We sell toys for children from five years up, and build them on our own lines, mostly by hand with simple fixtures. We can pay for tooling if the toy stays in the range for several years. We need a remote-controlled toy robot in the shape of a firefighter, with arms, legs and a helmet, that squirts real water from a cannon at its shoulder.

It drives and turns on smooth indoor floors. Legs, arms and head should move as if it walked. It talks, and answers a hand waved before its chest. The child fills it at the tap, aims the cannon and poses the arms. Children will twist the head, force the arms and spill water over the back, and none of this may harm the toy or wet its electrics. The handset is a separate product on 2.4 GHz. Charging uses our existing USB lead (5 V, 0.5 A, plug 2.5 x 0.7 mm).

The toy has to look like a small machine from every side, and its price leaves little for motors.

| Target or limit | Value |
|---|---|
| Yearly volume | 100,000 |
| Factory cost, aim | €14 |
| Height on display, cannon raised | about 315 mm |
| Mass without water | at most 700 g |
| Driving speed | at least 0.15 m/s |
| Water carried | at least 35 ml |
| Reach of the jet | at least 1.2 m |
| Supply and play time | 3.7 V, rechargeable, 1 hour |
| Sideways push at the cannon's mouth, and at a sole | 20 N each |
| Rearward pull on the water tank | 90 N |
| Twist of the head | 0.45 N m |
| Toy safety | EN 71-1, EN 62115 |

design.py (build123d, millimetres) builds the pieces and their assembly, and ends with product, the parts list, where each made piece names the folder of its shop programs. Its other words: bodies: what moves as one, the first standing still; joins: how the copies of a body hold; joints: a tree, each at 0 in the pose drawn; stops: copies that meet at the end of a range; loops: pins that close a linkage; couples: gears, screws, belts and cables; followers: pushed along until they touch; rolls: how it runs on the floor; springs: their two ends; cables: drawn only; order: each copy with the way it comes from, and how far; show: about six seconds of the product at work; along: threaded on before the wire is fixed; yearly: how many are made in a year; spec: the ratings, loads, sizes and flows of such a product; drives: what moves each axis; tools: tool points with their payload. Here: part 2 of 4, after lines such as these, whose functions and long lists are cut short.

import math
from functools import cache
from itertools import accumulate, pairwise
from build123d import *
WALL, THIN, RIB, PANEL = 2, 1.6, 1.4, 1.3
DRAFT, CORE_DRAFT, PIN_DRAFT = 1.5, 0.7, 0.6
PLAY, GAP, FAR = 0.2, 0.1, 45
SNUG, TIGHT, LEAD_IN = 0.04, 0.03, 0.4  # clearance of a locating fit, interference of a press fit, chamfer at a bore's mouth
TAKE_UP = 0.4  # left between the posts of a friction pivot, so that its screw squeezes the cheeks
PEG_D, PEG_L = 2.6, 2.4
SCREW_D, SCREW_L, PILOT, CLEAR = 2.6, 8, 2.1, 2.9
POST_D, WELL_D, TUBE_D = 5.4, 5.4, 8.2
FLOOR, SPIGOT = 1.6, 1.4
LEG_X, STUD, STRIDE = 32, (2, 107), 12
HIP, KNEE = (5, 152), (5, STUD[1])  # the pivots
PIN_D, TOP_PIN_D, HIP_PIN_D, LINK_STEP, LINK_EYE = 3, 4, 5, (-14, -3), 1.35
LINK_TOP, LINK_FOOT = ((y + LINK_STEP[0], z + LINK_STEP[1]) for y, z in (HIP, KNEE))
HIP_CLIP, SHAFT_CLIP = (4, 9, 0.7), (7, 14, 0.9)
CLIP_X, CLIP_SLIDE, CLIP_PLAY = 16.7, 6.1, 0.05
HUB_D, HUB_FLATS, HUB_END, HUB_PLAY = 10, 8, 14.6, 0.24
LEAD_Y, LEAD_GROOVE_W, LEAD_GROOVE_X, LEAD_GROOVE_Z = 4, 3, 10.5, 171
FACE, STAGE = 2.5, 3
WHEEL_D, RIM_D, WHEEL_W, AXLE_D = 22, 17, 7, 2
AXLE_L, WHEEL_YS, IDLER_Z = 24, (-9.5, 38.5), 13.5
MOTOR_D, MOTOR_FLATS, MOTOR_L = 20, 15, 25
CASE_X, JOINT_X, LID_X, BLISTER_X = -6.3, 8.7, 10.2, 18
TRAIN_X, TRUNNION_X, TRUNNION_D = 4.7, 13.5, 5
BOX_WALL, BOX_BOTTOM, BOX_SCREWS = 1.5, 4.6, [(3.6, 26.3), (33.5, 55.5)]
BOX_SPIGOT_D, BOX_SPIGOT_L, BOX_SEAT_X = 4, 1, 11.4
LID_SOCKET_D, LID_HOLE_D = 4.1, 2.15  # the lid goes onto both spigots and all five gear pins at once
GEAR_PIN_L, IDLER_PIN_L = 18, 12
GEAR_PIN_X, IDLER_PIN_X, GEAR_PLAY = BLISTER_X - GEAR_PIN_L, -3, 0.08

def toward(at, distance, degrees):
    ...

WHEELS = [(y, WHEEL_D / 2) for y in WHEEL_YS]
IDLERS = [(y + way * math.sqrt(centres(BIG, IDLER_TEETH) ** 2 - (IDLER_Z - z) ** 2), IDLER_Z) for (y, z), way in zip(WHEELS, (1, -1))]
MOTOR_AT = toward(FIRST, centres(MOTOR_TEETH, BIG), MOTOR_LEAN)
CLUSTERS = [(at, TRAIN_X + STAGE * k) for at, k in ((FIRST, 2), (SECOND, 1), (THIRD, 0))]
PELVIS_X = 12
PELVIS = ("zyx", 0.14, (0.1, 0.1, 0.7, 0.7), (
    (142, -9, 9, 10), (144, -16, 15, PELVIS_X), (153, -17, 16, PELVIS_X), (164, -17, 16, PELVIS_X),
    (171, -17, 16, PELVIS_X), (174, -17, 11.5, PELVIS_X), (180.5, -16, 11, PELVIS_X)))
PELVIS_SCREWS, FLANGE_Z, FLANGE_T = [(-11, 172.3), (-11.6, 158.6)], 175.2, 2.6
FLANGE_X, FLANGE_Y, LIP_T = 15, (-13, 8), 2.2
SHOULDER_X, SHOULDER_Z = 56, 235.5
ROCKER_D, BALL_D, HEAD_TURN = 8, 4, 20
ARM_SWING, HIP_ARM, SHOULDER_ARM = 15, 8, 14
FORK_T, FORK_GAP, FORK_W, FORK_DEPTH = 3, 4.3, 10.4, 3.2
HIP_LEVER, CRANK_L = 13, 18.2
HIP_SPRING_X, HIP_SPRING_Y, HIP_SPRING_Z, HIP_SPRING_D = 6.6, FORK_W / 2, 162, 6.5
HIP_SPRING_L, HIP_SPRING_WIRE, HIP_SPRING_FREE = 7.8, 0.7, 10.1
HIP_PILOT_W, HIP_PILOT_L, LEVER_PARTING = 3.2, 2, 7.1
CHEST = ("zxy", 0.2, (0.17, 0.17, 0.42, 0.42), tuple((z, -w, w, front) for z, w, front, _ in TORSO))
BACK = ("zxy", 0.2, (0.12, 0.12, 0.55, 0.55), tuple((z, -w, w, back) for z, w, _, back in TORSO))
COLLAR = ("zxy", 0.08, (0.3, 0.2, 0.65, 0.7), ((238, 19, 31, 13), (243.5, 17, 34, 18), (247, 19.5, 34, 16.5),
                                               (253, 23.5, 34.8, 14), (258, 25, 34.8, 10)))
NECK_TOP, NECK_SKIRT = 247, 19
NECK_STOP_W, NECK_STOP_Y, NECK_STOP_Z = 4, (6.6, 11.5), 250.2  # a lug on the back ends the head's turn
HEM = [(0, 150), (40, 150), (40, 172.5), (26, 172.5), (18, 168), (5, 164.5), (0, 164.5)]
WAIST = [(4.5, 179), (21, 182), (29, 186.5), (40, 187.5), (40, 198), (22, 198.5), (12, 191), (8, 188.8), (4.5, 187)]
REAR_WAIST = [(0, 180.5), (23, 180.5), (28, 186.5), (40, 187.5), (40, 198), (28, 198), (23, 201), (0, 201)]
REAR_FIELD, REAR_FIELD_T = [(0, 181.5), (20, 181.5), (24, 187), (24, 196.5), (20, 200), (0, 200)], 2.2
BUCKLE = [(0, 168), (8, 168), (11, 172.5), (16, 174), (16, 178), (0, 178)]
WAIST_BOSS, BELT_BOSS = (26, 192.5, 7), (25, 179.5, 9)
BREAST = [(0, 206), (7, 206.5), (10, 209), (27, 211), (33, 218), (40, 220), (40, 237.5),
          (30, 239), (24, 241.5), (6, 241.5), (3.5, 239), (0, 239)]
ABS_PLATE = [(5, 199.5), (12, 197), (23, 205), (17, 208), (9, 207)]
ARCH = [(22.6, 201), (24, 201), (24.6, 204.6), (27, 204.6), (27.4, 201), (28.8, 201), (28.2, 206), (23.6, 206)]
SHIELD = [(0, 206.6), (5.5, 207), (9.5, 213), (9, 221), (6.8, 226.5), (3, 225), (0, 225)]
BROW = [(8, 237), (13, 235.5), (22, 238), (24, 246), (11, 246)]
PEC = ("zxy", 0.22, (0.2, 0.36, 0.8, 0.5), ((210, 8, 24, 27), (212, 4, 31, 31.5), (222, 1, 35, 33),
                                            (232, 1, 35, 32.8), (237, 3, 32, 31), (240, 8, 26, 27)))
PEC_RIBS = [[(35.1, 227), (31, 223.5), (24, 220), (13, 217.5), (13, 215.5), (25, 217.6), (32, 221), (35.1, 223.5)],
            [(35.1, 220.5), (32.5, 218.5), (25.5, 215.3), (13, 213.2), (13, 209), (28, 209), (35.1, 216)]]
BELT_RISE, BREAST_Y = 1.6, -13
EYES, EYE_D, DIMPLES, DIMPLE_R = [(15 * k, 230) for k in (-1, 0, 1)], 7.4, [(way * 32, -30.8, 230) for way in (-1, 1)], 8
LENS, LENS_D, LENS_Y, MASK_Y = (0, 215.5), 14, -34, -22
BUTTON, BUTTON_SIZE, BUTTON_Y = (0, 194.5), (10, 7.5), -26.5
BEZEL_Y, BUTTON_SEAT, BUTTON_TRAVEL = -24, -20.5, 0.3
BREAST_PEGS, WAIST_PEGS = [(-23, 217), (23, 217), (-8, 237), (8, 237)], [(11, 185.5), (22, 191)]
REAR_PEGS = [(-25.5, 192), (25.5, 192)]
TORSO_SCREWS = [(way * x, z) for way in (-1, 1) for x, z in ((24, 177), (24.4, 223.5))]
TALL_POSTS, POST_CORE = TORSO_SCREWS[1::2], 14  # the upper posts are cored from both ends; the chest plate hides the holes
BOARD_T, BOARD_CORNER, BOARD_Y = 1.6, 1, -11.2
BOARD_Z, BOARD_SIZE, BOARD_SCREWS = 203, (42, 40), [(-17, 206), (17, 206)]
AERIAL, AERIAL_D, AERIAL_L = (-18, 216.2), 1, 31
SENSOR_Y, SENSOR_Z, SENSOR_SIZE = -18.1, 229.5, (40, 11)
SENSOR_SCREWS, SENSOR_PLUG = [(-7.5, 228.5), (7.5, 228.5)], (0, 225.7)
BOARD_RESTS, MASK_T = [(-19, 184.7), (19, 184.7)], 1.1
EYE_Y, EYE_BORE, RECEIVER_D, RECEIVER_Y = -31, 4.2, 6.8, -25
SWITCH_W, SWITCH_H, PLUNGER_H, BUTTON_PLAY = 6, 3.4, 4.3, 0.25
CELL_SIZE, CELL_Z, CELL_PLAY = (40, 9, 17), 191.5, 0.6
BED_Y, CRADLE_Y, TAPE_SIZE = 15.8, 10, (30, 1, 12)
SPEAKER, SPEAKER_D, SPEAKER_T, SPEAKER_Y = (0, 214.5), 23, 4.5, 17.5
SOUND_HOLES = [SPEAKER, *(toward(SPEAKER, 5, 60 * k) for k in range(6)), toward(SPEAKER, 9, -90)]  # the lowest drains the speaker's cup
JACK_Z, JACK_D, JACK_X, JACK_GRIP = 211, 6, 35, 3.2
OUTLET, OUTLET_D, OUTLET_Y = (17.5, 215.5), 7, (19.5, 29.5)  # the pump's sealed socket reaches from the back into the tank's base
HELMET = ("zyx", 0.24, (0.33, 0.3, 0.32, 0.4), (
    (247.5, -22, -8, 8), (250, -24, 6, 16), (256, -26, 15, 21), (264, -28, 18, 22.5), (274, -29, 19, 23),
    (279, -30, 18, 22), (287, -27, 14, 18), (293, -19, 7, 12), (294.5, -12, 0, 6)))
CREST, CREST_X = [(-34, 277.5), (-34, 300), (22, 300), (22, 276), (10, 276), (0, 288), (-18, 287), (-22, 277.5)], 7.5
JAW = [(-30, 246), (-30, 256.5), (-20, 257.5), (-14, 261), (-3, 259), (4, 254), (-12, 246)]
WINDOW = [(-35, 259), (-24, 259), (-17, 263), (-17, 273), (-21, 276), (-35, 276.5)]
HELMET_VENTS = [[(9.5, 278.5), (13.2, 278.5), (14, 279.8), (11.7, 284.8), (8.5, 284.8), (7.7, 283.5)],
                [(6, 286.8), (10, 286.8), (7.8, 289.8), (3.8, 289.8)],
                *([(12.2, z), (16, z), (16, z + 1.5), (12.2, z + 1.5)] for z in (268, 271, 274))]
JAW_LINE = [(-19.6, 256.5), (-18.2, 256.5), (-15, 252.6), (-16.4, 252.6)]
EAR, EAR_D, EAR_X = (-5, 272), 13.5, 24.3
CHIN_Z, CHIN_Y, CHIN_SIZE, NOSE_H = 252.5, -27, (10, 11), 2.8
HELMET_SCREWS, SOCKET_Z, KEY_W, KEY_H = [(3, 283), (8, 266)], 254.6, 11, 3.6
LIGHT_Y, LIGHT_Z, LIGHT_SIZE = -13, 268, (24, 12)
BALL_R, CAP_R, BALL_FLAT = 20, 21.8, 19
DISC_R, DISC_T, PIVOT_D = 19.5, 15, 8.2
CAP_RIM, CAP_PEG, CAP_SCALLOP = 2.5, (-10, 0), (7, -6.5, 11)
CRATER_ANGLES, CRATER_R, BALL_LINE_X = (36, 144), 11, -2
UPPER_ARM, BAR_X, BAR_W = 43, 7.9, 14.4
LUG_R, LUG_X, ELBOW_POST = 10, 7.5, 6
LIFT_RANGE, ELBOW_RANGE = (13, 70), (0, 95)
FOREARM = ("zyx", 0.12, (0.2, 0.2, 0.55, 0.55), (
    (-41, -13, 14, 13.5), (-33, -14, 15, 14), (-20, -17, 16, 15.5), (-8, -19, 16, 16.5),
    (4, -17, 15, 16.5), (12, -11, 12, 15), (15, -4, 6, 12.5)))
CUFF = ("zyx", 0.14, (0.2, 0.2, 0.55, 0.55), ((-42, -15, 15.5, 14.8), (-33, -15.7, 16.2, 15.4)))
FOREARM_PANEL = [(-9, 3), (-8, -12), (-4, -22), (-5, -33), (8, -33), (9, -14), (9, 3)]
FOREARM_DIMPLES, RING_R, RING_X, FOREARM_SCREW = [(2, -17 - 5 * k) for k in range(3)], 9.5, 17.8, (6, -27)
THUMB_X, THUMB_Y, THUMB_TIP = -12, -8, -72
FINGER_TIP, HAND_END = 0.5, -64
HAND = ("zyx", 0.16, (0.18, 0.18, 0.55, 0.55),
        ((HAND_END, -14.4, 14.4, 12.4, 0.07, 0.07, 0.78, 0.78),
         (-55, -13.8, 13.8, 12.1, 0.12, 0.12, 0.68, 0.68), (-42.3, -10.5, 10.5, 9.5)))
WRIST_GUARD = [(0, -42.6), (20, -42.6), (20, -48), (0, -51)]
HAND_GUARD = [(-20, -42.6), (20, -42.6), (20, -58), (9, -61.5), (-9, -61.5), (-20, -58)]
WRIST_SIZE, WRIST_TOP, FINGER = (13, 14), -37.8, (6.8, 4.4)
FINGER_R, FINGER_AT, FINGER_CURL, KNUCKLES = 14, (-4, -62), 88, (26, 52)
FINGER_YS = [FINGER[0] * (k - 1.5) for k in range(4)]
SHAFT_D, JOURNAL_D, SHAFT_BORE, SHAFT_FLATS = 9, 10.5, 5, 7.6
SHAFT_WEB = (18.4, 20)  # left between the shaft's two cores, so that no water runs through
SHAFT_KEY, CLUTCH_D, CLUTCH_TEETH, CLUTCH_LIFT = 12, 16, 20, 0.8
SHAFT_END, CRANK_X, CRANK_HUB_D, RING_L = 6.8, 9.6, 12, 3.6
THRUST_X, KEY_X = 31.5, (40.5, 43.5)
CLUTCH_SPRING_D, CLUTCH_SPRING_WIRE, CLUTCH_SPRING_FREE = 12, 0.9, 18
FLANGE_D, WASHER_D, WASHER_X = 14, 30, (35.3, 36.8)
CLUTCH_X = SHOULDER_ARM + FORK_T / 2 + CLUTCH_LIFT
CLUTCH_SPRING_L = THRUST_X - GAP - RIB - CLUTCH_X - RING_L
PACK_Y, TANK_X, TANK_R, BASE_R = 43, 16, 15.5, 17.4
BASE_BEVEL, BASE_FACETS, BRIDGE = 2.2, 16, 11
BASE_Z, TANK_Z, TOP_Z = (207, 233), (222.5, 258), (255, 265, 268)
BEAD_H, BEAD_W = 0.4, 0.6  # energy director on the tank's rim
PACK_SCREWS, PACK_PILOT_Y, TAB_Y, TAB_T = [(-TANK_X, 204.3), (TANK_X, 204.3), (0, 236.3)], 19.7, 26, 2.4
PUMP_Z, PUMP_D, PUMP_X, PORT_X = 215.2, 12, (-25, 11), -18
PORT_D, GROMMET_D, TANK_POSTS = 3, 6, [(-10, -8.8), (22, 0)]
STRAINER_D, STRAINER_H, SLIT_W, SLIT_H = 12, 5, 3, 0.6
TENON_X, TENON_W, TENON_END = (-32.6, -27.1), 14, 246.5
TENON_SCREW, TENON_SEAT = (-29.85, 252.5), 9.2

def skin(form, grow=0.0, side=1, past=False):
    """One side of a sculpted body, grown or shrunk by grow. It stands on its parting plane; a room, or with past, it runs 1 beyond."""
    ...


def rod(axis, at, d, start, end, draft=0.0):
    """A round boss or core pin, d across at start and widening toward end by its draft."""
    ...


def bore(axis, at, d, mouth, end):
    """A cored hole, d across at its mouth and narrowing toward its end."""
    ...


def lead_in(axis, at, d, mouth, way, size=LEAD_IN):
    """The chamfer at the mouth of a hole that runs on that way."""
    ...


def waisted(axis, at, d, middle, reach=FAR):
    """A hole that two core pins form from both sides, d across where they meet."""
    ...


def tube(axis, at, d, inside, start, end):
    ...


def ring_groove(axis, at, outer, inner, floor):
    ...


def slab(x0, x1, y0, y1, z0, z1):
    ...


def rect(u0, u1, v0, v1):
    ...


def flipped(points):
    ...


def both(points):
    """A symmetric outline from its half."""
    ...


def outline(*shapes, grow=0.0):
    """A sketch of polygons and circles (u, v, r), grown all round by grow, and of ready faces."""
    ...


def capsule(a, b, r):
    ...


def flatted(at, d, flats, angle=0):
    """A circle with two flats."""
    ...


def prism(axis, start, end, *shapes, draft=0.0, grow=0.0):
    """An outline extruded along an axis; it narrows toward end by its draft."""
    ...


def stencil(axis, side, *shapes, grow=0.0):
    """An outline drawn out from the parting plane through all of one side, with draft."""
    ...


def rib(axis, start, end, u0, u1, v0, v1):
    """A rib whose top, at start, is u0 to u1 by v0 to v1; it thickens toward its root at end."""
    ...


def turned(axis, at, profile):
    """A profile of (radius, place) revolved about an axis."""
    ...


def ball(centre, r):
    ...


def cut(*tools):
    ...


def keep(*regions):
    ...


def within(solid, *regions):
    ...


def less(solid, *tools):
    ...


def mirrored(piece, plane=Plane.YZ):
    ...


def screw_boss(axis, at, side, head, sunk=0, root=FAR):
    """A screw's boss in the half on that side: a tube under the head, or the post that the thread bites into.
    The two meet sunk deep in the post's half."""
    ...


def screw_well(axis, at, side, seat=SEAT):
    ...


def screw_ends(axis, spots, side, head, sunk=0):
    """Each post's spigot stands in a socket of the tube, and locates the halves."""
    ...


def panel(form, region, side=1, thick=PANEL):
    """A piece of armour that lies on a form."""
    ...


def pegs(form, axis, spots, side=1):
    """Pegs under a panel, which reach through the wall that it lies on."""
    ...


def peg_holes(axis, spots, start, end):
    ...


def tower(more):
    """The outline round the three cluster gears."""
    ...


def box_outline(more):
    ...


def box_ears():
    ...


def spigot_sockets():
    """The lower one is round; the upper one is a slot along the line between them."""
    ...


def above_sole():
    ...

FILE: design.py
def make_gearbox_lid():
    with BuildPart() as lid:
        add(prism("x", JOINT_X, LID_X, *box_outline(BOX_WALL + 0.2), *box_ears()))
        keep(above_sole())
        add(prism("x", LID_X, BLISTER_X, *tower(BOX_WALL - PLAY), draft=2.5))
        add([rod("x", at, TRUNNION_D - GAP, TRUNNION_X, LID_X, CORE_DRAFT) for at in WHEELS])
        add([rod("x", at, 4.2, TRAIN_X + FACE + 0.15, JOINT_X, CORE_DRAFT) for at in (*WHEELS, *IDLERS)])
        cut(prism("x", JOINT_X, BLISTER_X - BOX_WALL, *tower(0), draft=CORE_DRAFT))
        cut(*(rod("x", at, AXLE_D + GEAR_PLAY, 0, AXLE_L / 2 + PLAY) for at in WHEELS), rod("x", MOTOR_AT, 3, 0, FAR))
        # Posts limit the end play of the lower cluster gears; caps close the pins' holes
        add([rod("x", toward(at, 4, 260), 2.4, x + STAGE + FACE + 0.15, BLISTER_X - 1, CORE_DRAFT) for at, x in CLUSTERS[1:]])
        add([rod("x", at, 4.4, BLISTER_X + 1.2, BLISTER_X, DRAFT) for at, _ in CLUSTERS])
        cut(*(rod("x", at, LID_HOLE_D, 0, GEAR_PIN_X + GEAR_PIN_L + GAP) for at, _ in CLUSTERS))
        cut(*(rod("x", at, LID_HOLE_D, 0, IDLER_PIN_X + IDLER_PIN_L + GAP) for at in IDLERS))
        for at, socket in zip(BOX_SCREWS, spigot_sockets()):
            add(rod("x", at, POST_D + 0.3, BOX_SEAT_X, LID_X, DRAFT))
            cut(rod("x", at, CLEAR, 0, FAR), prism("x", 0, JOINT_X + BOX_SPIGOT_L + GAP, socket))
            cut(lead_in("x", at, BOX_SPIGOT_D, JOINT_X, 1, 0.3))
    return lid.part


def make_motor():
    """The can of a 130-size motor."""
    with BuildPart() as motor:
        extrude(flatted((0, 0), MOTOR_D, MOTOR_FLATS), MOTOR_L, dir=(0, 0, -1))
        add([rod("z", (0, 0), 10, -MOTOR_L, -MOTOR_L - 2), rod("z", (0, 0), 6, 0, 1.6)])
        cut(rod("z", (0, 0), AXLE_D + 0.04, -MOTOR_L, 2))
    return motor.part


def make_motor_shaft():
    with BuildPart() as shaft:
        add(rod("z", (0, 0), AXLE_D, GAP - MOTOR_L, 9.5))
    return shaft.part


# ================================================================ pelvis and gait linkage
def pelvis_openings():
    return [rod("z", (0, 0), ROCKER_D + PLAY, 176, 190)]


def lead_groove(more=0.0):
    """The motor's lead is laid into this open groove, through the flange and up into the torso."""
    half = LEAD_GROOVE_W / 2 + more
    return prism("x", FLANGE_X + 1, LEAD_GROOVE_X - more, rect(LEAD_Y - half, LEAD_Y + half, LEAD_GROOVE_Z - more, 190), draft=CORE_DRAFT)


def pelvis_flange():
    """It lies in a groove of both torso halves, and tapers as their draft does."""
    lean = math.tan(math.radians(CORE_DRAFT))
    low = [(y, FLANGE_Z + lean * abs(y)) for y in (FLANGE_Y[0], 0, FLANGE_Y[1])]
    return prism("x", PELVIS_X - 1, FLANGE_X, [*low, *((y, 2 * FLANGE_Z + FLANGE_T - z) for y, z in reversed(low))], draft=CORE_DRAFT)


def spring_pocket():
    """It is open toward the parting, where its seat has a ramp for the spring's end."""
    seat, z, r = HIP_SPRING_Y + HIP_SPRING_L + 0.03, HIP_SPRING_Z, HIP_SPRING_D / 2 + 0.15
    start = HIP_SPRING_X - r
    side = [(0, seat - 3), (HIP_SPRING_X + r - GAP, seat - 3), (HIP_SPRING_X + r - GAP, seat),
            (start, seat + 0.05), (start - 1.3, seat + 0.8), (0, seat + 0.8)]
    return prism("z", z - r, z + r, side)


def pelvis_half(head):
    seat, z, r = HIP_SPRING_Y + HIP_SPRING_L, HIP_SPRING_Z, HIP_SPRING_D / 2 + 0.15
    with BuildPart() as room:
        add(skin(PELVIS, -WALL))
        cut(*(screw_boss("x", at, 1, head) for at in PELVIS_SCREWS))
        if head:
            cut(*(rib("x", 0, FAR, -20, y, z - 3, z + 3) for y, z in PELVIS_SCREWS[1:]))
        cut(rod("x", LINK_TOP, TOP_PIN_D + 3, 7, FAR, CORE_DRAFT), rod("x", HIP, HUB_D + 3, HIP_ARM + FORK_T / 2 + GAP, FAR, CORE_DRAFT))
        cut(rib("x", HIP_SPRING_X - r - 1.3, PELVIS_X, seat - 2, 20, z - r - 1.2, z + r + 1.2), lead_groove(RIB))
    with BuildPart() as pelvis:
        add([skin(PELVIS), pelvis_flange()])
        cut(room.part)
        cut(*pelvis_openings(), lead_groove(), spring_pocket())
        cut(rod("x", HIP, HUB_D + HUB_PLAY, 0, FAR), rod("x", LINK_TOP, TOP_PIN_D - TIGHT, 0, FAR))
        cut(lead_in("x", HIP, HUB_D + HUB_PLAY, HIP_ARM + FORK_T / 2 + GAP, 1, 0.3))
        cut(lead_in("x", LINK_TOP, TOP_PIN_D, 7, 1), lead_in("x", LINK_TOP, TOP_PIN_D, PELVIS_X, -1))
        screw_ends("x", PELVIS_SCREWS, 1, head)
    return pelvis.part


def make_pelvis_left():
    return pelvis_half(True)


def make_pelvis_right():
    return mirrored(pelvis_half(False))


def fork(y, root, tip):
    """The outline of a lever from root to past its ball, and the slot that takes the ball."""
    way = math.copysign(1, tip - root)
    return rect(y - FORK_W / 2, y + FORK_W / 2, root, tip + way * 2.5), rect(y - FORK_GAP / 2,
        y + FORK_GAP / 2, tip - way * FORK_DEPTH, tip + way * 5)


@cache
def make_left_hip_lever():
    """Its hub turns in the pelvis and keys into the thigh; its fork works the rocker."""
    blade, slot = fork(-HIP[0], 0, HIP_LEVER)
    inside, outside, z = HIP_ARM - FORK_T / 2, HIP_ARM + FORK_T / 2, HIP_SPRING_Z - HIP[1]
    key, end = PELVIS_X + 0.4, LEG_X - HUB_END
    seat, r, w = HIP_SPRING_Y - HIP[0], HIP_SPRING_D / 2, HIP_PILOT_W / 2
    with BuildPart() as lever:
        add(prism("x", inside, outside, blade, (0, 0, HUB_D / 2 + 1.2)))
        add(prism("x", HIP_SPRING_X - w, inside, rect(seat - RIB, seat, z - r, z + r)))  # widens the spring's seat
        add(prism("x", HIP_SPRING_X - w, HIP_SPRING_X + w, rect(seat, seat + HIP_PILOT_L, z - w, z + w)))  # centres the spring
        cut(prism("x", 0, FAR, slot), prism("x", inside, inside + LEAD_IN, slot, grow=LEAD_IN, draft=45))
        add([rod("x", (0, 0), HIP_PIN_D + 3, GAP, inside, CORE_DRAFT), rod("x", (0, 0), HUB_D, key, outside, PIN_DRAFT)])
        add(prism("x", key, end, flatted((0, 0), HUB_D - 0.02, HUB_FLATS - 0.02), draft=PIN_DRAFT))
        chamfer(lever.faces().sort_by(Axis.X)[-1].edges(), LEAD_IN)
        cut(waisted("x", (0, 0), HIP_PIN_D + GAP, LEVER_PARTING), lead_in("x", (0, 0), HIP_PIN_D + PLAY, GAP, 1))
    return lever.part


def make_right_hip_lever():
    return mirrored(make_left_hip_lever())


def lens_disc(d, z0, z1):
    """A collar whose faces lean for a mould that parts through its axis."""
    lean = d / 2 * math.tan(math.radians(DRAFT))
    return [(0, z0), (d / 2, z0 + lean), (d / 2, z1 - lean), (0, z1)]


def make_rocker():
    low, high = HIP[1] + HIP_LEVER, SHOULDER_Z - CRANK_L
    with BuildPart() as rocker:
        add(rod("z", (0, 0), ROCKER_D, low - 3.2, SOCKET_Z + KEY_H + 2))
        for z, reach in ((low, HIP_ARM), (high, SHOULDER_ARM)):
            arm = [(1.2, -reach), (1.65, 2 - reach), (2.8, -ROCKER_D / 2 + 0.8)]
            add(turned("x", (0, z), [(0, -reach), *arm, *((r, -x) for r, x in reversed(arm)), (0, reach)]))
            add([ball((way * reach, 0, z), BALL_D / 2) for way in (-1, 1)])
        add([turned("z", (0, 0), lens_disc(ROCKER_D + 4, z, z + 1.8)) for z in (NECK_TOP - WALL - 2, NECK_TOP + 0.05)])
        add([prism("y", 0, way * KEY_W / 2, rect(-KEY_W / 2, KEY_W / 2, SOCKET_Z, SOCKET_Z + KEY_H), draft=CORE_DRAFT) for way in (-1, 1)])
        # The groove keeps the wall even and carries the visor's lead
        cut(prism("y", 8, -1.2, rect(-1.5, 1.5, low - 1.3, SOCKET_Z + 10), draft=1))
    return rocker.part


def coil(d, wire, length):
    with BuildPart() as spring:
        Cylinder(d / 2, length, align=(Align.CENTER, Align.CENTER, Align.MIN))
        Hole(d / 2 - wire)
    return spring.part


def make_hip_spring():
    return coil(HIP_SPRING_D, HIP_SPRING_WIRE, HIP_SPRING_L)


# ================================================================ torso
def torso_form(side):
    return CHEST if side < 0 else BACK


@cache
def torso_body(side, grow=0.0):
    with BuildPart() as body:
        add([skin(torso_form(side), grow, side), skin(COLLAR, grow, side), mirrored(skin(COLLAR, grow, side))])
    return body.part


def mortise():
    return slab(TENON_X[0] - GAP, TENON_X[1] + GAP, -TENON_W / 2 - GAP, TENON_W / 2 + GAP, TENON_END - 1, 265)


def torso_openings(side):
    shafts = [rod("x", (0, SHOULDER_Z), JOURNAL_D + PLAY, way * (THRUST_X - 1), way * FAR) for way in (-1, 1)]
    r, seat = JACK_D / 2 + GAP / 2, JACK_X - JACK_GRIP
    jack = turned("x", (0, JACK_Z), [(0, 28), (r + 1.1, 28), (r + 1.1, seat + GAP), (r, seat + GAP),
                                     (r, JACK_X), (r + 1.1, JACK_X), (r + 1.1, FAR), (0, FAR)])
    return [*shafts, rod("z", (0, 0), ROCKER_D + PLAY, NECK_TOP - 4, 265), jack, mortise(), stencil("y", side, both(HEM))]


def nosed_rib(side, x0, x1, z0, z1):
    """A rib whose top is chamfered, so that it finds its place beside the parts of a shoulder shaft."""
    nose = prism("y", side, 0, rect(min(x0, x1), max(x0, x1), z0, z1), draft=30)
    return [nose, rib("y", side, side * 30, x0, x1, z0, z1)]


def torso_ribs(side):
    """Step for the cannon's tenon, floor and groove for the pelvis, saddles and thrust pads for the shoulder shafts."""
    root, floor, lip, web = side * 30, FLANGE_Z - 0.15, FLANGE_Z + FLANGE_T + 0.15, FLANGE_X + 0.3
    ribs = [rib("y", 0, root, -FAR, TENON_X[1] + 2.5, TENON_END, TENON_END + WALL)]
    for way in (-1, 1):
        ribs.append(rib("y", 0, root, way * (PELVIS_X + 0.3), way * FAR, floor - LIP_T, floor))
        ribs.append(rib("y", 0, root, way * (PELVIS_X + 0.3), way * (web + 1), lip, lip + (3 if side > 0 else LIP_T)))
        ribs.append(rib("y", 0, root, way * web, way * (web + WALL), floor - 1, 181.4 if side > 0 else 182.3))
        ribs += nosed_rib(side, way * (CRANK_X + 0.3), way * (SHOULDER_ARM - FORK_T / 2 - PLAY), SHOULDER_Z - (14 if side > 0 else 0), 255)
        ribs += nosed_rib(side, way * THRUST_X, way * FAR, SHOULDER_Z - 7.5, SHOULDER_Z + 7.5)
    return ribs


def belt_relief(side, *panels):
    """Belt and lower chest stand proud round the panels."""
    region = less(slab(-FAR, FAR, side * FAR, -side, 160, 225),
                  *(prism("y", side * FAR, -2 * side, shape, grow=0.7, draft=CORE_DRAFT) for shape in panels))
    return within(skin(torso_form(side), BELT_RISE, side), region)


def flank_bosses(boss, side, ways=(-1, 1)):
    x, z, r = boss
    return [within(ball((way * x, 0, z), r), slab(way * (x + r - 2.6), way * FAR, 0, side * FAR, 0, 400)) for way in ways]


def saddles():
    return rod("x", (0, SHOULDER_Z), CRANK_HUB_D + PLAY, -SHOULDER_ARM, SHOULDER_ARM)


def button_outline(more):
    (x, z), (w, h) = BUTTON, BUTTON_SIZE
    return capsule((x - (w - h) / 2, z), (x + (w - h) / 2, z), h / 2 + more)


def make_torso_front():
    with BuildPart() as room:
        add(torso_body(-1, -WALL))
        add(prism("y", -14, BUTTON_SEAT, button_outline(1.6), draft=DRAFT))
        cut(*torso_ribs(-1))
        cut(*(screw_boss("y", at, -1, False) for at in TORSO_SCREWS))
        cut(*(rod("y", at, PILOT + 1, -POST_CORE + THIN, -FAR) for at in TALL_POSTS))
        cut(*(tube("y", at, POST_D, PILOT, y - BOARD_T, -FAR)
              for spots, y in ((BOARD_SCREWS, BOARD_Y), (SENSOR_SCREWS, SENSOR_Y)) for at in spots))
        cut(*(rib("y", MASK_Y - GAP, -FAR, x - 0.7, x + 0.7, z + 2, z + 5.5) for x, z in SENSOR_SCREWS))  # they bear the sensor mask
        cut(*(rod("y", at, 2.2, BOARD_Y - BOARD_T - 0.05, -FAR, CORE_DRAFT) for at in BOARD_RESTS))  # they bear the push of the plugs
    with BuildPart() as shell:
        add(torso_body(-1))
        add(belt_relief(-1, WAIST, flipped(WAIST), both(BREAST)))
        add(within(skin(CHEST, BELT_RISE + 1, -1), stencil("y", -1, ABS_PLATE, flipped(ABS_PLATE), rect(-3.8, 3.8, 166, 189))))
        add(within(skin(CHEST, BELT_RISE + 0.7, -1), stencil("y", -1, ARCH, flipped(ARCH))))
        add(flank_bosses(BELT_BOSS, -1))
        add(prism("y", -18, BEZEL_Y, button_outline(3.6), draft=14))
        cut(room.part)
        cut(*torso_openings(-1), saddles())
        cut(*(rod("y", at, EYE_D, -20, -FAR) for at in EYES), rod("y", LENS, LENS_D + 0.4, -20, -FAR),
            prism("y", -15, -FAR, button_outline(PLAY)))
        cut(*peg_holes("y", [*BREAST_PEGS, *WAIST_PEGS, *flipped(WAIST_PEGS)], -10, -FAR))
        screw_ends("y", TORSO_SCREWS, -1, False)
        cut(*(rod("y", at, PEG_D, -POST_CORE, -FAR, PIN_DRAFT) for at in TALL_POSTS))
    return shell.part


def cradle():
    """A flat bed and a fence for the cell; the upper side sheds drips."""
    w, h = CELL_SIZE[0] / 2 + CELL_PLAY, CELL_SIZE[2] / 2 + CELL_PLAY
    return less(rib("y", CRADLE_Y, 25, -w - RIB, w + RIB, CELL_Z - h - RIB, CELL_Z + h + RIB),
                rib("y", BED_Y, 0, -w, w, CELL_Z - h, CELL_Z + h))


def neck_stop():
    near, far = NECK_STOP_Y
    return prism("y", near, far, rect(-NECK_STOP_W / 2, NECK_STOP_W / 2, NECK_TOP - 1, NECK_STOP_Z), draft=CORE_DRAFT)


def make_torso_back():
    """Its wall is closed under the tank: speaker, socket and pegs are cemented in all round, and the pack's screws go into blind holes."""
    with BuildPart() as room:
        add(torso_body(1, -WALL))
        cut(*torso_ribs(1))
        cut(*(screw_boss("y", at, 1, True) for at in TORSO_SCREWS), cradle())
        cut(*(rod("y", at, POST_D, PACK_PILOT_Y - 1.2, FAR, CORE_DRAFT) for at in PACK_SCREWS),
            rod("y", TENON_SCREW, TUBE_D, TENON_W / 2 + GAP, FAR, CORE_DRAFT))
        cut(less(rod("y", SPEAKER, SPEAKER_D + 2.6, SPEAKER_Y - 2, FAR, CORE_DRAFT),
                 rod("y", SPEAKER, SPEAKER_D + GAP, 0, SPEAKER_Y), rod("y", SPEAKER, SPEAKER_D - 2, FAR, 0, CORE_DRAFT)))
        cut(rod("y", OUTLET, OUTLET_D + 2 * RIB, OUTLET_Y[0], FAR, CORE_DRAFT))
    with BuildPart() as shell:
        add(torso_body(1))
        add(belt_relief(1, both(REAR_WAIST), rect(-FAR - 1, FAR + 1, 198, 230)))
        add(within(skin(BACK, BELT_RISE + 0.7), stencil("y", 1, both(BUCKLE))))
        add([*flank_bosses(BELT_BOSS, 1), neck_stop(), *(rod("y", at, POST_D, TAB_Y, 19, CORE_DRAFT) for at in PACK_SCREWS)])
        cut(room.part)
        cut(*torso_openings(1), saddles())
        cut(*(rod("y", at, 2, 19, FAR) for at in SOUND_HOLES), *peg_holes("y", REAR_PEGS, 8, FAR))
        cut(*(bore("y", at, PILOT, TAB_Y, PACK_PILOT_Y) for at in PACK_SCREWS), *screw_well("y", TENON_SCREW, 1, TENON_SEAT))
        cut(rod("y", OUTLET, OUTLET_D + GAP, 10, FAR), lead_in("y", OUTLET, OUTLET_D, OUTLET_Y[0], 1))
        screw_ends("y", TORSO_SCREWS, 1, True)
    return shell.part


def make_chest_plate():
    with BuildPart() as pec:
        add(skin(PEC, 0.0, -1))
        add(within(skin(PEC, 1.3, -1), prism("y", -10, -FAR, *PEC_RIBS, draft=CORE_DRAFT)))
    with BuildPart() as plate:
        add([skin(CHEST, GAP + THIN, -1), pec.part, mirrored(pec.part)])
        keep(prism("y", BREAST_Y, -FAR, both(BREAST), draft=CORE_DRAFT))
        add(prism("y", -24, LENS_Y + 1.2, both(SHIELD), draft=6))
        cut(less(prism("y", -FAR, -10, BROW, flipped(BROW), draft=CORE_DRAFT), skin(CHEST, GAP + 1, -1, True)))
        cut(skin(CHEST, GAP, -1, True))
        cut(*(rod("y", at, EYE_D, -20, -FAR, 1) for at in EYES), rod("y", LENS, LENS_D + 0.2, -20, -FAR, 1))
        cut(*(ball(centre, DIMPLE_R) for centre in DIMPLES))
        add(pegs(CHEST, "y", BREAST_PEGS, -1))
    return plate.part


@cache
def make_left_waist_panel():
    with BuildPart() as waist:
        add(panel(CHEST, stencil("y", -1, WAIST), -1))
        add([*(less(boss, skin(CHEST, GAP + 0.5, -1, True)) for boss in flank_bosses(WAIST_BOSS, -1, [1])), pegs(CHEST, "y", WAIST_PEGS, -1)])
    return waist.part


def make_right_waist_panel():
    return mirrored(make_left_waist_panel())


def make_rear_waist_panel():
    with BuildPart() as waist:
        add(panel(BACK, stencil("y", 1, both(REAR_WAIST))))
        add(less(within(skin(BACK, GAP + REAR_FIELD_T), stencil("y", 1, both(REAR_FIELD))), skin(BACK, GAP + 0.5, 1, True)))
        add([*(less(boss, skin(BACK, GAP + 0.5, 1, True)) for boss in flank_bosses(WAIST_BOSS, 1)), pegs(BACK, "y", REAR_PEGS)])
    return waist.part


def make_sensor_mask():
    """Opaque black: the centre piece, and three open tubes that keep the emitters' light from the receiver between them."""
    back, board, middle = MASK_Y + MASK_T, SENSOR_Y - BOARD_T - 0.05, EYES[1]
    with BuildPart() as mask:
        add(prism("y", MASK_Y, back, capsule(EYES[0], EYES[2], 4.8), (*LENS, LENS_D / 2 + 1.2), rect(-5, 5, LENS[1], middle[1]),
                  *((*at, POST_D / 2 + 1.4) for at in SENSOR_SCREWS)))
        add([rod("y", at, EYE_D - 0.5, EYE_Y, MASK_Y, CORE_DRAFT) for at in EYES])
        r = RECEIVER_D / 2 + 1
        add(turned("y", middle, [(0, MASK_Y), (r + GAP, MASK_Y), (r, RECEIVER_Y), (r - 1.2, RECEIVER_Y - 1.4), (0, RECEIVER_Y - 1.4)]))
        r = LENS_D / 2
        add(turned("y", LENS, [(0, MASK_Y), (r + 0.1, MASK_Y), (r - 0.1, LENS_Y + 0.7), (r - 1.2, LENS_Y), (0, LENS_Y - 0.5)]))
        add([rod("y", at, EYE_D - 0.5, board, back) for at in EYES[::2]])  # the emitters' tubes reach the board, which bears on them
        cut(*(rod("y", at, EYE_BORE, EYE_Y, 0, CORE_DRAFT) for at in EYES), rod("y", middle, RECEIVER_D, RECEIVER_Y, 0, CORE_DRAFT))
        cut(rod("y", LENS, LENS_D - 3, LENS_Y + 1.2, 0, CORE_DRAFT), *(rod("y", at, POST_D + PLAY, -FAR, 0) for at in SENSOR_SCREWS))
    return mask.part


def make_power_button():
    with BuildPart() as button:
        add(prism("y", BUTTON_SEAT, BUTTON_Y, button_outline(0), draft=CORE_DRAFT))
        chamfer(button.edges().group_by(Axis.Y)[0], 0.7)
        add(prism("y", BUTTON_SEAT, BUTTON_SEAT + 1.2, button_outline(1.1)))
        cut(prism("y", BUTTON_SEAT + 1.2, BUTTON_Y + RIB, button_outline(-1.3), draft=CORE_DRAFT))
        add(rod("y", BUTTON, 2.4, BOARD_Y - BOARD_T - PLUNGER_H - BUTTON_PLAY, BUTTON_Y + RIB, CORE_DRAFT))
    return button.part


def bare_board(size, holes=()):
    with BuildPart() as board:
        with BuildSketch():
            RectangleRounded(*size, BOARD_CORNER)
            for at in holes:
                with Locations(at):
                    Circle(CLEAR / 2, mode=Mode.SUBTRACT)
        extrude(amount=BOARD_T)
    return board.part


def make_main_board():
    return bare_board(BOARD_SIZE, [(x, z - BOARD_Z) for x, z in BOARD_SCREWS])


def make_sensor_board():
    return bare_board(SENSOR_SIZE, [(x, z - SENSOR_Z) for x, z in SENSOR_SCREWS])


def make_light_board():
    return bare_board(LIGHT_SIZE)


def make_switch():
    with BuildPart() as switch:
        Box(SWITCH_W, SWITCH_W, SWITCH_H, align=(Align.CENTER, Align.CENTER, Align.MIN))
        cut(rod("z", (0, 0), 3.5, 1, FAR))
    return switch.part


def make_switch_plunger():
    with BuildPart() as plunger:
        add(rod("z", (0, 0), 3.4, 1 + BUTTON_TRAVEL, PLUNGER_H))
    return plunger.part


def make_cell():
    with BuildPart() as cell:
        Box(*CELL_SIZE)
        fillet(cell.edges().filter_by(Axis.X), 2)
    return cell.part


def make_cell_tape():
    with BuildPart() as tape:
        Box(*TAPE_SIZE)
    return tape.part


def make_aerial():
    """A quarter wave at 2.4 GHz."""
    with BuildPart() as wire:
        Cylinder(AERIAL_D / 2, AERIAL_L, align=(Align.CENTER, Align.CENTER, Align.MIN))
    return wire.part


def make_pump_socket():
    """Its flange lies inside the back; its mouth takes the pump's keyed plug."""
    r, length = OUTLET_D / 2, OUTLET_Y[1] - OUTLET_Y[0]
    with BuildPart() as socket:
        add(turned("z", (0, 0), [(0, -1), (r + 0.8, -1), (r + 0.8, 0), (r, 0), (r, length - LEAD_IN), (r - LEAD_IN, length), (0, length)]))
        cut(prism("z", length, length - 3.5, [(-2.2, -1.6), (2.2, -1.6), (2.2, 0.8), (1.4, 1.6), (-1.4, 1.6), (-2.2, 0.8)]))
    return socket.part


def make_speaker():
    with BuildPart() as speaker:
        r = SPEAKER_D / 2
        add(turned("z", (0, 0), [(0, -1), (r - 2, -0.4), (r - 2, 0), (r, 0), (r, -2), (7, -3), (7, -SPEAKER_T), (0, -SPEAKER_T)]))
    return speaker.part


def make_charging_socket():
    """Its groove lies in the torso's wall."""
    r, inner = JACK_D / 2, -JACK_GRIP
    with BuildPart() as socket:
        add(turned("z", (0, 0), [(0, -10), (r, -10), (r, inner - 1), (r + 1, inner - 1), (r + 1, inner),
                                 (r, inner), (r, 0), (r + 1, 0), (r + 1, 0.8),
                                 (1.3, 0.8), (1.3, -7), (0.35, -7), (0.35, -0.5), (0, -0.5)]))
    return socket.part


# ================================================================ head
def neck_notch():
    """The notch in the skirt whose flank meets the back's lug, so that a twisted head doesn't wind up the rocker."""
    flank = [Vector(NECK_STOP_W / 2 + 0.03, y).rotate(Axis.Z, -HEAD_TURN) for y in (5, NECK_STOP_Y[1] + 1)]
    return prism("z", 240, NECK_STOP_Z + 0.3, [(-1, 5), *((p.X, p.Y) for p in flank), (-1, NECK_STOP_Y[1] + 1)])


def helmet_openings():
    return [stencil("x", 1, WINDOW, grow=0.3), neck_notch(), turned("z", (0, 0), lens_disc(NECK_SKIRT - 2 * THIN, 240, SOCKET_Z - 2.1)),
            rod("z", (0, 0), ROCKER_D + PLAY, 240, SOCKET_Z + 8), rod("y", (0, CHIN_Z), 3 + GAP, -FAR, -19)]

def helmet_half(head):
    w, (light_w, light_h) = KEY_W / 2 + 0.05, LIGHT_SIZE
    with BuildPart() as room:
        add(skin(HELMET, -WALL))
        cut(*(screw_boss("x", at, 1, head) for at in HELMET_SCREWS))
        # The rocker's square head lies in a box, the light board in a slotted post
        cut(less(rib("x", 0, 30, -w - RIB, w + RIB, SOCKET_Z - 2, SOCKET_Z + KEY_H + RIB),
                 prism("x", -1, 30, rect(-w, w, SOCKET_Z - GAP, SOCKET_Z + KEY_H + GAP), draft=0.5)))
        cut(less(rib("x", light_w / 2 - 2, 30, LIGHT_Y - BOARD_T - 1.3, LIGHT_Y + 1.3,
                     LIGHT_Z - light_h / 2 - 1.3, LIGHT_Z + light_h / 2 + 1.3),
                 slab(0, light_w / 2 + GAP, LIGHT_Y - BOARD_T - GAP, LIGHT_Y + GAP,
                      LIGHT_Z - light_h / 2 - GAP, LIGHT_Z + light_h / 2 + GAP)))
    with BuildPart() as helmet:
        add(skin(HELMET))
        add(within(turned("z", (0, 0), lens_disc(NECK_SKIRT, NECK_TOP + 0.2, SOCKET_Z + 1)), slab(0, FAR, -FAR, FAR, 0, 400)))
        add(within(skin(HELMET, 1.3), prism("x", -1, CREST_X, CREST, draft=CORE_DRAFT)))
        add(within(skin(HELMET, 0.7), stencil("x", 1, JAW)))
        add(turned("x", EAR, [(0, 18), (10.5, 18), (10, EAR_X - 1.3), (EAR_D / 2 + 1, EAR_X), (0, EAR_X)]))
        add(prism("x", 0, CHIN_SIZE[0] / 2 - 0.5, rect(CHIN_Y, -20, CHIN_Z - 3.5, CHIN_Z + 3.5), draft=CORE_DRAFT))
        cut(room.part)
        cut(*helmet_openings(), rod("x", EAR, 4 + GAP, 15, FAR))
        cut(less(prism("x", CREST_X + 1.5, FAR, *HELMET_VENTS, JAW_LINE), skin(HELMET, -0.6)))
        screw_ends("x", HELMET_SCREWS, 1, head)
    return helmet.part


def make_helmet_left():
    return helmet_half(True)


def make_helmet_right():
    return mirrored(helmet_half(False))


def make_visor():
    """It lies in the window; a tab above and one below catch behind the helmet's wall."""
    with BuildPart() as visor:
        add(less(within(skin(HELMET, -0.7), prism("x", 0, FAR, WINDOW, grow=-GAP)), skin(HELMET, -WALL - 1.1)))
        add(less(within(skin(HELMET, -WALL - 0.15), slab(0, 5, -FAR, -18, 257, 279)), skin(HELMET, -WALL - 1.4)))
        mirror(about=Plane.YZ)
    return visor.part


def make_ear_disc():
    r = EAR_D / 2
    with BuildPart() as disc:
        with BuildSketch(Plane.XZ):
            Polygon((0, -3), (2, -3), (2, 0), (r, 0), (r - 0.1, 1.2), (r - 1, 2.2), (r - 2, 2.2), (r - 2.5, 1.5),
                    (3.2, 1.5), (2.8, 2.2), (1.6, 2.2), (1.2, 0.6), (0, 0.6), align=None)
        revolve(axis=Axis.Z)
    return disc.part


def make_chin_guard():
    w, h = (v / 2 for v in CHIN_SIZE)
    with BuildPart() as chin:
        extrude(outline(both([(0, -h), (w - 1.5, -h), (w, -h + 3), (w, h - 1.5), (w - 2, h), (0, h)])), 2.6, dir=(0, 0, 1), taper=20)
        extrude(outline(both([(0, 0), (w - 0.6, 0), (w - 0.6, h), (w - 1.8, h + NOSE_H), (0, h + NOSE_H)])), RIB, dir=(0, 0, 1), taper=20)
        with BuildSketch(Plane.XY.offset(2.6)):
            with GridLocations(0, 2.2, 1, 4):
                Rectangle(4.5, 1.1)
        extrude(amount=-0.7, mode=Mode.SUBTRACT)
        add(rod("z", (0, 0), 3, 0, -3.5))
    return chin.part


# ================================================================ shoulders
def shoulder_openings():
    """The slot in which the upper arm lifts, whose ends stop it, and the way in for the shaft."""
    low = LIFT_RANGE[0] - 0.2
    edge = toward((0, 0), BAR_X, 180 + low)
    slot = [toward(edge, 30, low - 90), (30, -30), (30, 30), toward((0, 0), 30, LIFT_RANGE[1] + 40.6), (0, 0), edge]
    return [prism("y", -1, DISC_T / 2 + PLAY, slot, draft=CORE_DRAFT, grow=0.05),
            rod("x", (0, 0), JOURNAL_D + GAP, -FAR, -15), rod("z", CAP_PEG, PEG_D + GAP, 12, FAR)]


def ball_line():
    """The panel line down the front of the ball."""
    r, x = math.sqrt(BALL_R ** 2 - BALL_LINE_X ** 2), BALL_LINE_X
    return turned("x", (0, 0), [(r - 0.5, x - 0.3), (r - 0.5, x + 0.3), (r + 0.5, x + 0.9), (r + 0.5, x - 0.9)])


@cache
def shoulder_half(head):
    """The half on +y, for a left arm. One screw from behind squeezes the upper arm between two rings."""
    near, far, w = KEY_X[0] - SHOULDER_X - GAP, KEY_X[1] - SHOULDER_X + GAP, SHAFT_KEY / 2 + 0.05
    with BuildPart() as shell:
        add(within(ball((0, 0, 0), BALL_R), prism("y", 0, FAR, rect(-BALL_FLAT, FAR, -FAR, FAR), draft=CORE_DRAFT)))
        cut(less(ball((0, 0, 0), BALL_R - WALL),
                 less(rib("y", 0, 20, -20, far + RIB, -w - RIB, w + RIB), prism("y", -1, 20, rect(near, far, -w, w), draft=0.5))))
        cut(*shoulder_openings())
        if not head:
            cut(ball_line())
        inside = ball((0, 0, 0), BALL_R - 1)
        add(within(inside, less(rod("y", (0, 0), 16.4, DISC_T / 2, FAR, CORE_DRAFT), rod("y", (0, 0), 13, FAR, 0, CORE_DRAFT))))
        add(within(inside, rod("y", (0, 0), PIVOT_D - GAP, TAKE_UP / 2, FAR, PIN_DRAFT)))
        cut(*(screw_well("y", (0, 0), 1, FLOOR + TAKE_UP / 2) if head else [bore("y", (0, 0), PILOT, 0, BALL_R - WALL)]))
    return shell.part


def make_left_shoulder_back():
    return shoulder_half(True)


def make_left_shoulder_front():
    return mirrored(shoulder_half(False), Plane.XZ)


def make_right_shoulder_back():
    return mirrored(shoulder_half(True))


def make_right_shoulder_front():
    return mirrored(make_left_shoulder_front())


def cap_openings():
    """A notch for the upper arm, a scallop in each side of the rim, and an arch toward the torso."""
    notch = both([(0, -1), (DISC_T / 2 + 1.5, -1), (DISC_T / 2 + 0.5, 9), (4, 13), (0, 13)])
    return [prism("x", 5, FAR, notch), prism("y", -FAR, FAR, CAP_SCALLOP), turned("x", (0, 0), [(0, -4), (15, -24), (0, -24)])]


def make_shoulder_cap():
    with BuildPart() as cap:
        Sphere(CAP_R)
        add(within(ball((0, 0, 0), CAP_R + 1.3), prism("x", 12, FAR, both([(0, -1), (13, -1), (12, 11), (6, 17), (0, 17)]))))
        add(within(ball((0, 0, 0), CAP_R + 0.7), prism("z", 10, FAR, both([(0, -6), (16, -4), (16, 4), (0, 6)]))))
        add([ball((-2, *toward((0, 0), CAP_R + 0.9 - CRATER_R, angle)), CRATER_R) for angle in CRATER_ANGLES])
        keep(slab(-FAR, FAR, -FAR, FAR, CAP_RIM, FAR))
        Sphere(BALL_R + 0.05, mode=Mode.SUBTRACT)
        cut(*cap_openings(), *(ball((-3.3, *toward((0, 0), CAP_R + 13, angle)), 13.8) for angle in CRATER_ANGLES))
        add(rod("z", CAP_PEG, PEG_D, 14.5, 18.6))
    return cap.part


def make_shoulder_washer():
    with BuildPart() as washer:
        Cylinder(WASHER_D / 2, WASHER_X[1] - WASHER_X[0], align=(Align.CENTER, Align.CENTER, Align.MIN))
        Hole((FLANGE_D + 0.4) / 2)
    return washer.part


def shaft_bores():
    """Two blind bores, one from each end."""
    return [bore("x", (0, 0), SHAFT_BORE + 0.3, KEY_X[1] + 1, SHAFT_WEB[1]), bore("x", (0, 0), SHAFT_BORE - 0.5, SHAFT_END - 1, SHAFT_WEB[0])]


def make_shoulder_shaft():
    """Along +x from the torso's middle: groove for a DIN 6799 7 clip, journal for the crank, flats for the clutch, spring flange, journal,
    seat of the washer, square for the shoulder. Clip and flange take the spring's force, so that none of it rubs on the torso."""
    w, groove = SHAFT_KEY / 2, (CRANK_X - SHAFT_CLIP[2] - CLIP_PLAY, CRANK_X)
    with BuildPart() as shaft:
        add([rod("x", (0, 0), SHAFT_D, SHAFT_END, THRUST_X - 1), rod("x", (0, 0), JOURNAL_D, THRUST_X - 1, KEY_X[0] + 1)])
        chamfer(shaft.edges().sort_by(Axis.X)[0], LEAD_IN)
        cut(less(rod("x", (0, 0), FLANGE_D, *groove), rod("x", (0, 0), SHAFT_CLIP[0], *groove)))
        cut(*(slab(0, THRUST_X - 8, way * SHAFT_FLATS / 2, way * FAR, -FAR, FAR) for way in (-1, 1)))
        add([turned("x", (0, 0), lens_disc(FLANGE_D, *ends)) for ends in ((THRUST_X - GAP - RIB - 0.15, THRUST_X), WASHER_X)])
        add([prism("y", 0, way * w, rect(*KEY_X, -w, w), draft=CORE_DRAFT) for way in (-1, 1)])
        cut(*shaft_bores())
    return shaft.part


def clutch_teeth(x, way, phase):
    """Face teeth with leaning flanks, on the plane at x."""
    pitch, out = 360 / CLUTCH_TEETH, []
    for k in range(CLUTCH_TEETH):
        corners = [(-0.45, -0.3), (-0.45, 0), (-0.05, CLUTCH_LIFT), (0.05, CLUTCH_LIFT), (0.45, 0), (0.45, -0.3)]
        ends = [Wire.make_polygon([(x + way * h, r, r * math.tan(math.radians(a * pitch))) for a, h in corners])
                for r in (5.4, CLUTCH_D / 2 - PLAY)]
        out.append(Solid.make_loft(ends, ruled=True).rotate(Axis.X, (k + phase) * pitch))
    return out


def make_shoulder_crank():
    blade, slot = fork(0, 0, -CRANK_L)
    inside, outside = SHOULDER_ARM - FORK_T / 2, SHOULDER_ARM + FORK_T / 2
    with BuildPart() as crank:
        add(prism("x", inside, outside, blade, (0, 0, CLUTCH_D / 2)))
        add([rod("x", (0, 0), CRANK_HUB_D, CRANK_X, inside), *clutch_teeth(outside, 1, 0)])
        cut(prism("x", 0, FAR, slot), rod("x", (0, 0), SHAFT_D + PLAY, 0, FAR))
    return crank.part


def make_clutch_ring():
    with BuildPart() as ring:
        add([rod("x", (0, 0), CLUTCH_D, CLUTCH_X + RING_L, CLUTCH_X, CORE_DRAFT), *clutch_teeth(CLUTCH_X, -1, 0.5)])
        cut(prism("x", 0, FAR, flatted((0, 0), SHAFT_D + PLAY, SHAFT_FLATS + PLAY, 90)))
    return ring.part


def make_clutch_spring():
    return coil(CLUTCH_SPRING_D, CLUTCH_SPRING_WIRE, CLUTCH_SPRING_L)


# ================================================================ upper arms (the outer half on +x)
def upper_arm_body(outer, grow=0.0):
    start = -1 if grow < 0 else 0
    with BuildPart() as body:
        disc = ball((0, 0, 0), DISC_R + grow) if outer else rod("y", (0, 0), 2 * (9 + grow), -FAR, FAR)
        add(within(disc, prism("x", start, 25, rect(-DISC_T / 2 - grow, DISC_T / 2 + grow, -25, 25), draft=CORE_DRAFT)))
        add(prism("x", start, BAR_X + grow, rect(-BAR_W / 2 - grow, BAR_W / 2 + grow, 14 - UPPER_ARM - grow, -2), draft=DRAFT))
        add(prism("x", start, LUG_X + grow, rect(-BAR_W / 2 + PLAY - grow, BAR_W / 2 - PLAY + grow, -UPPER_ARM, -20),
                  (0, -UPPER_ARM, LUG_R + grow), draft=DRAFT))
    return body.part


def upper_arm_openings(outer):
    """The pivot's hole; the outer half's disc is cut back to the corner that stops its lift."""
    top = prism("y", -FAR, FAR, [(-2, 8.72), toward((0, 0), DISC_R, 35), (30, 13), (-2, 30)])
    return [rod("y", (0, 0), PIVOT_D + PLAY, -FAR, FAR), *[top] * outer]


def upper_arm_half(outer):
    elbow, dowel = (0, -UPPER_ARM), (0, -25)
    with BuildPart() as arm:
        add(upper_arm_body(outer))
        if outer:
            add([prism("x", BAR_X - 0.5, BAR_X + 0.8, capsule((y, -31 + 1.5), (y, -17), 1.2), draft=10) for y in (-4.4, 0, 4.4)])
        cut(less(upper_arm_body(outer, -THIN), rod("x", elbow, ELBOW_POST + 3.2, 0, FAR, CORE_DRAFT),
                 rod("x", dowel, 4.4, 0, FAR, CORE_DRAFT)))
        cut(*upper_arm_openings(outer), bore("x", elbow, ELBOW_POST + 0.45, -1, FAR))
        if outer:
            add(rod("x", dowel, 2, 1, -3))
        else:
            cut(bore("x", dowel, 2 + PLAY, -1, 6))
    return arm.part


def make_upper_arm_outer():
    return upper_arm_half(True)


def make_upper_arm_inner():
    return mirrored(upper_arm_half(False))


# ================================================================ forearms and hands (for a left arm)
@cache
def forearm_body(grow=0.0):
    with BuildPart() as body:
        add(skin(FOREARM, grow))
        if not grow:
            add(skin(CUFF))
    return body.part


def forearm_openings():
    """The mouth's two edges stop the elbow."""
    half, fold = BAR_W / 2 - PLAY + 0.05, 90 + ELBOW_RANGE[1]
    edge = toward((0, 0), half, fold + 90)
    w, d = WRIST_SIZE
    return [prism("x", -2, BAR_X + 1, [(half, 0), (half, 30), (-30, 30), toward(edge, 30, fold), edge], draft=CORE_DRAFT, grow=0.08),
            prism("x", -2, w / 2 + GAP, rect(-d / 2 - GAP, d / 2 + GAP, -50, -36), draft=CORE_DRAFT)]


@cache
def forearm_half(inner):
    """The half on +x. The elbow's screw draws both cheeks onto the upper arm."""
    with BuildPart() as shell:
        add(forearm_body())
        if not inner:
            add(within(skin(FOREARM, 0.8), prism("x", 10, FAR, FOREARM_PANEL)))
        add(turned("x", (0, 0), [(0, 12), (RING_R + 1.5, 12), (RING_R + 1, RING_X - 1.3), (RING_R, RING_X), (0, RING_X)]))
        cut(less(forearm_body(-WALL), screw_boss("x", FOREARM_SCREW, 1, inner)),
            rod("x", (0, 0), 2 * RING_R - 2, RING_X - WALL - 0.3, 11, DRAFT))
        cut(*forearm_openings())
        add(less(rod("x", (0, 0), 14.6, LUG_X, RING_X - 1, CORE_DRAFT), rod("x", (0, 0), 11.6, RING_X, LUG_X - 1, CORE_DRAFT)))
        if inner:
            add(rod("x", (0, 0), TUBE_D, LUG_X, RING_X - 1, CORE_DRAFT))
            cut(*screw_well("x", (0, 0), 1, LUG_X + FLOOR))
        else:
            add(rod("x", (0, 0), ELBOW_POST - 0.2, TAKE_UP - LUG_X, RING_X - 1, 0.6))
            cut(bore("x", (0, 0), PILOT + 0.05, -LUG_X, 14))
            cut(less(prism("x", 10, FAR, *((*at, 1.3) for at in FOREARM_DIMPLES)), skin(FOREARM, 0.2, 1, True)))
            cut(ring_groove("x", (0, 0), 3.6, 2.2, RING_X - 0.5))
        cut(ring_groove("x", (0, 0), RING_R - 1.3, RING_R - 3.1, RING_X - 0.5))
        screw_ends("x", [FOREARM_SCREW], 1, inner)
    return shell.part


def make_left_forearm_outer():
    return forearm_half(False)


def make_left_forearm_inner():
    return mirrored(forearm_half(True))


def make_right_forearm_outer():
    return mirrored(forearm_half(False))


def make_right_forearm_inner():
    return forearm_half(True)


def hand_body(grow=0.0):
    """The hand's shell with its wrist, whose flange lies inside the cuff."""
    w, d = WRIST_SIZE
    start = -1 if grow < 0 else 0
    with BuildPart() as body:
        add(skin(HAND, grow))
        add(prism("x", start, w / 2 + grow, rect(-d / 2 - grow, d / 2 + grow, -48, WRIST_TOP + (2 if grow else 0)), draft=1))
        if not grow:
            add(prism("x", 0, w / 2 + 1.5, rect(-d / 2 - 2, d / 2 + 2, WRIST_TOP - 1, WRIST_TOP + 0.6), draft=1))
    return body.part


def finger_tips():
    return prism("z", -50, -100, rect(FINGER_TIP + 2.8, FAR, -FAR, FAR), *((FINGER_TIP + 4.3, y, 4.3) for y in FINGER_YS))


def fingers():
    """Four fingers side by side, curled toward the palm, with round tips."""
    (x, z), (w, t) = FINGER_AT, FINGER
    with BuildPart() as row:
        with BuildSketch(Plane.XY.offset(z)):
            with Locations([(x + FINGER_R, y) for y in FINGER_YS]):
                SlotOverall(w + 0.7, t, rotation=90)
        revolve(axis=Axis((x, 0, z), (0, 1, 0)), revolution_arc=FINGER_CURL)
        keep(finger_tips())
        r = FINGER_R + t / 2
        cut(*(prism("y", -FAR, FAR, [toward(FINGER_AT, r - 0.4, -a), toward(FINGER_AT, r + 0.4, -a - 5), toward(FINGER_AT, r + 0.4, 5 - a)])
              for a in KNUCKLES))
    return row.part


def make_hand():
    x, z = FINGER_AT
    with BuildPart() as hand:
        add(hand_body())
        for at, half, low in ((0, 14.2, 0.05), (9.5, 14, 0.2)):  # a flat under the fingers
            with BuildSketch(Plane.YZ.offset(at)):
                Polygon(*rect(-half, half, HAND_END - low, HAND_END + 1), align=None)
        loft()
        cut(hand_body(-THIN), slab(-2, x + FINGER_R - 2, -11, 11, -70, z + 1))
        add(fingers())
        cut(*peg_holes("x", [(0, -56)], 5, FAR))
    return hand.part


@cache
def palm():
    with BuildPart() as half:
        add(hand_body())
        with BuildSketch(Plane.XY.offset(-52)):
            with Locations((-THUMB_X - 2.5, THUMB_Y + 1.5)):
                Ellipse(2.2, 4.3)
        with BuildSketch(Plane.XY.offset(-63)):
            with Locations((-THUMB_X, THUMB_Y)):
                Ellipse(2.3, 4.2)
        with BuildSketch(Plane.XY.offset(THUMB_TIP)):
            with Locations((-THUMB_X, THUMB_Y)):
                Ellipse(1.6, 2.8)
        loft()
        add(rib("x", 0, 11.5, THUMB_Y - 4.4, THUMB_Y + 4.4, HAND_END - 0.05, HAND_END + 1))  # a flat under the thumb
        cut(hand_body(-THIN), *peg_holes("x", [(0, -47.5)], 5, FAR))
    return half.part


def make_left_palm():
    return mirrored(palm())


def make_right_palm():
    return palm()


def make_hand_guard():
    with BuildPart() as guard:
        add(panel(HAND, stencil("x", 1, HAND_GUARD)))
        ribs = [capsule((y, -49), (y * 1.1, -55), 1.3) for y in (-9, -3, 3, 9)]
        add(less(within(skin(HAND, GAP + PANEL + 0.9), prism("x", 5, FAR, *ribs)), skin(HAND, 0.7, 1, True)))
        add(pegs(HAND, "x", [(0, -56)]))
    return guard.part


def make_wrist_guard():
    with BuildPart() as guard:
        add(panel(HAND, stencil("x", 1, both(WRIST_GUARD))))
        add(pegs(HAND, "x", [(0, -47.5)]))
    return guard.part


# ================================================================ backpack
def twin(r, bridge):
    """Two cylinders side by side and the neck between them."""
    with BuildSketch() as sketch:
        with GridLocations(2 * TANK_X, 0, 2, 1):
            Circle(r)
        Rectangle(2 * TANK_X, bridge)
    return sketch.sketch


def weld_bead():
    """The ridge round the rim that the ultrasonic weld melts."""
    high, middle = TANK_Z[1], THIN / 2
    outer, inner = (twin(TANK_R - middle + more, BRIDGE - 2 * (middle - more)) for more in (BEAD_W / 2, 0.05))
    return less(prism("z", high - BEAD_H, high, outer, draft=27), prism("z", high + GAP, high - BEAD_H - GAP, inner, draft=30))


def make_tank():
    low, high = TANK_Z
    rim = high - BEAD_H
    with BuildPart() as tank:
        add(prism("z", rim, low, twin(TANK_R, BRIDGE), draft=CORE_DRAFT))
        cut(prism("z", rim, low + THIN, twin(TANK_R - THIN, BRIDGE - 2 * THIN), draft=CORE_DRAFT))
        add([weld_bead(), *(rod("z", at, POST_D - 0.4, BASE_Z[0] + WALL, low, CORE_DRAFT) for at in TANK_POSTS)])
        # Three pegs locate the strainer
        add([rod("z", toward((PORT_X, 0), STRAINER_D / 2 + 1.1, a), 2, low + THIN + 2, low + THIN, DRAFT) for a in (30, 150, 270)])
        cut(rod("z", (PORT_X, 0), GROMMET_D, low - 1, low + 3), *(bore("z", at, PILOT, BASE_Z[0] + WALL, low - 0.2) for at in TANK_POSTS))
    return tank.part
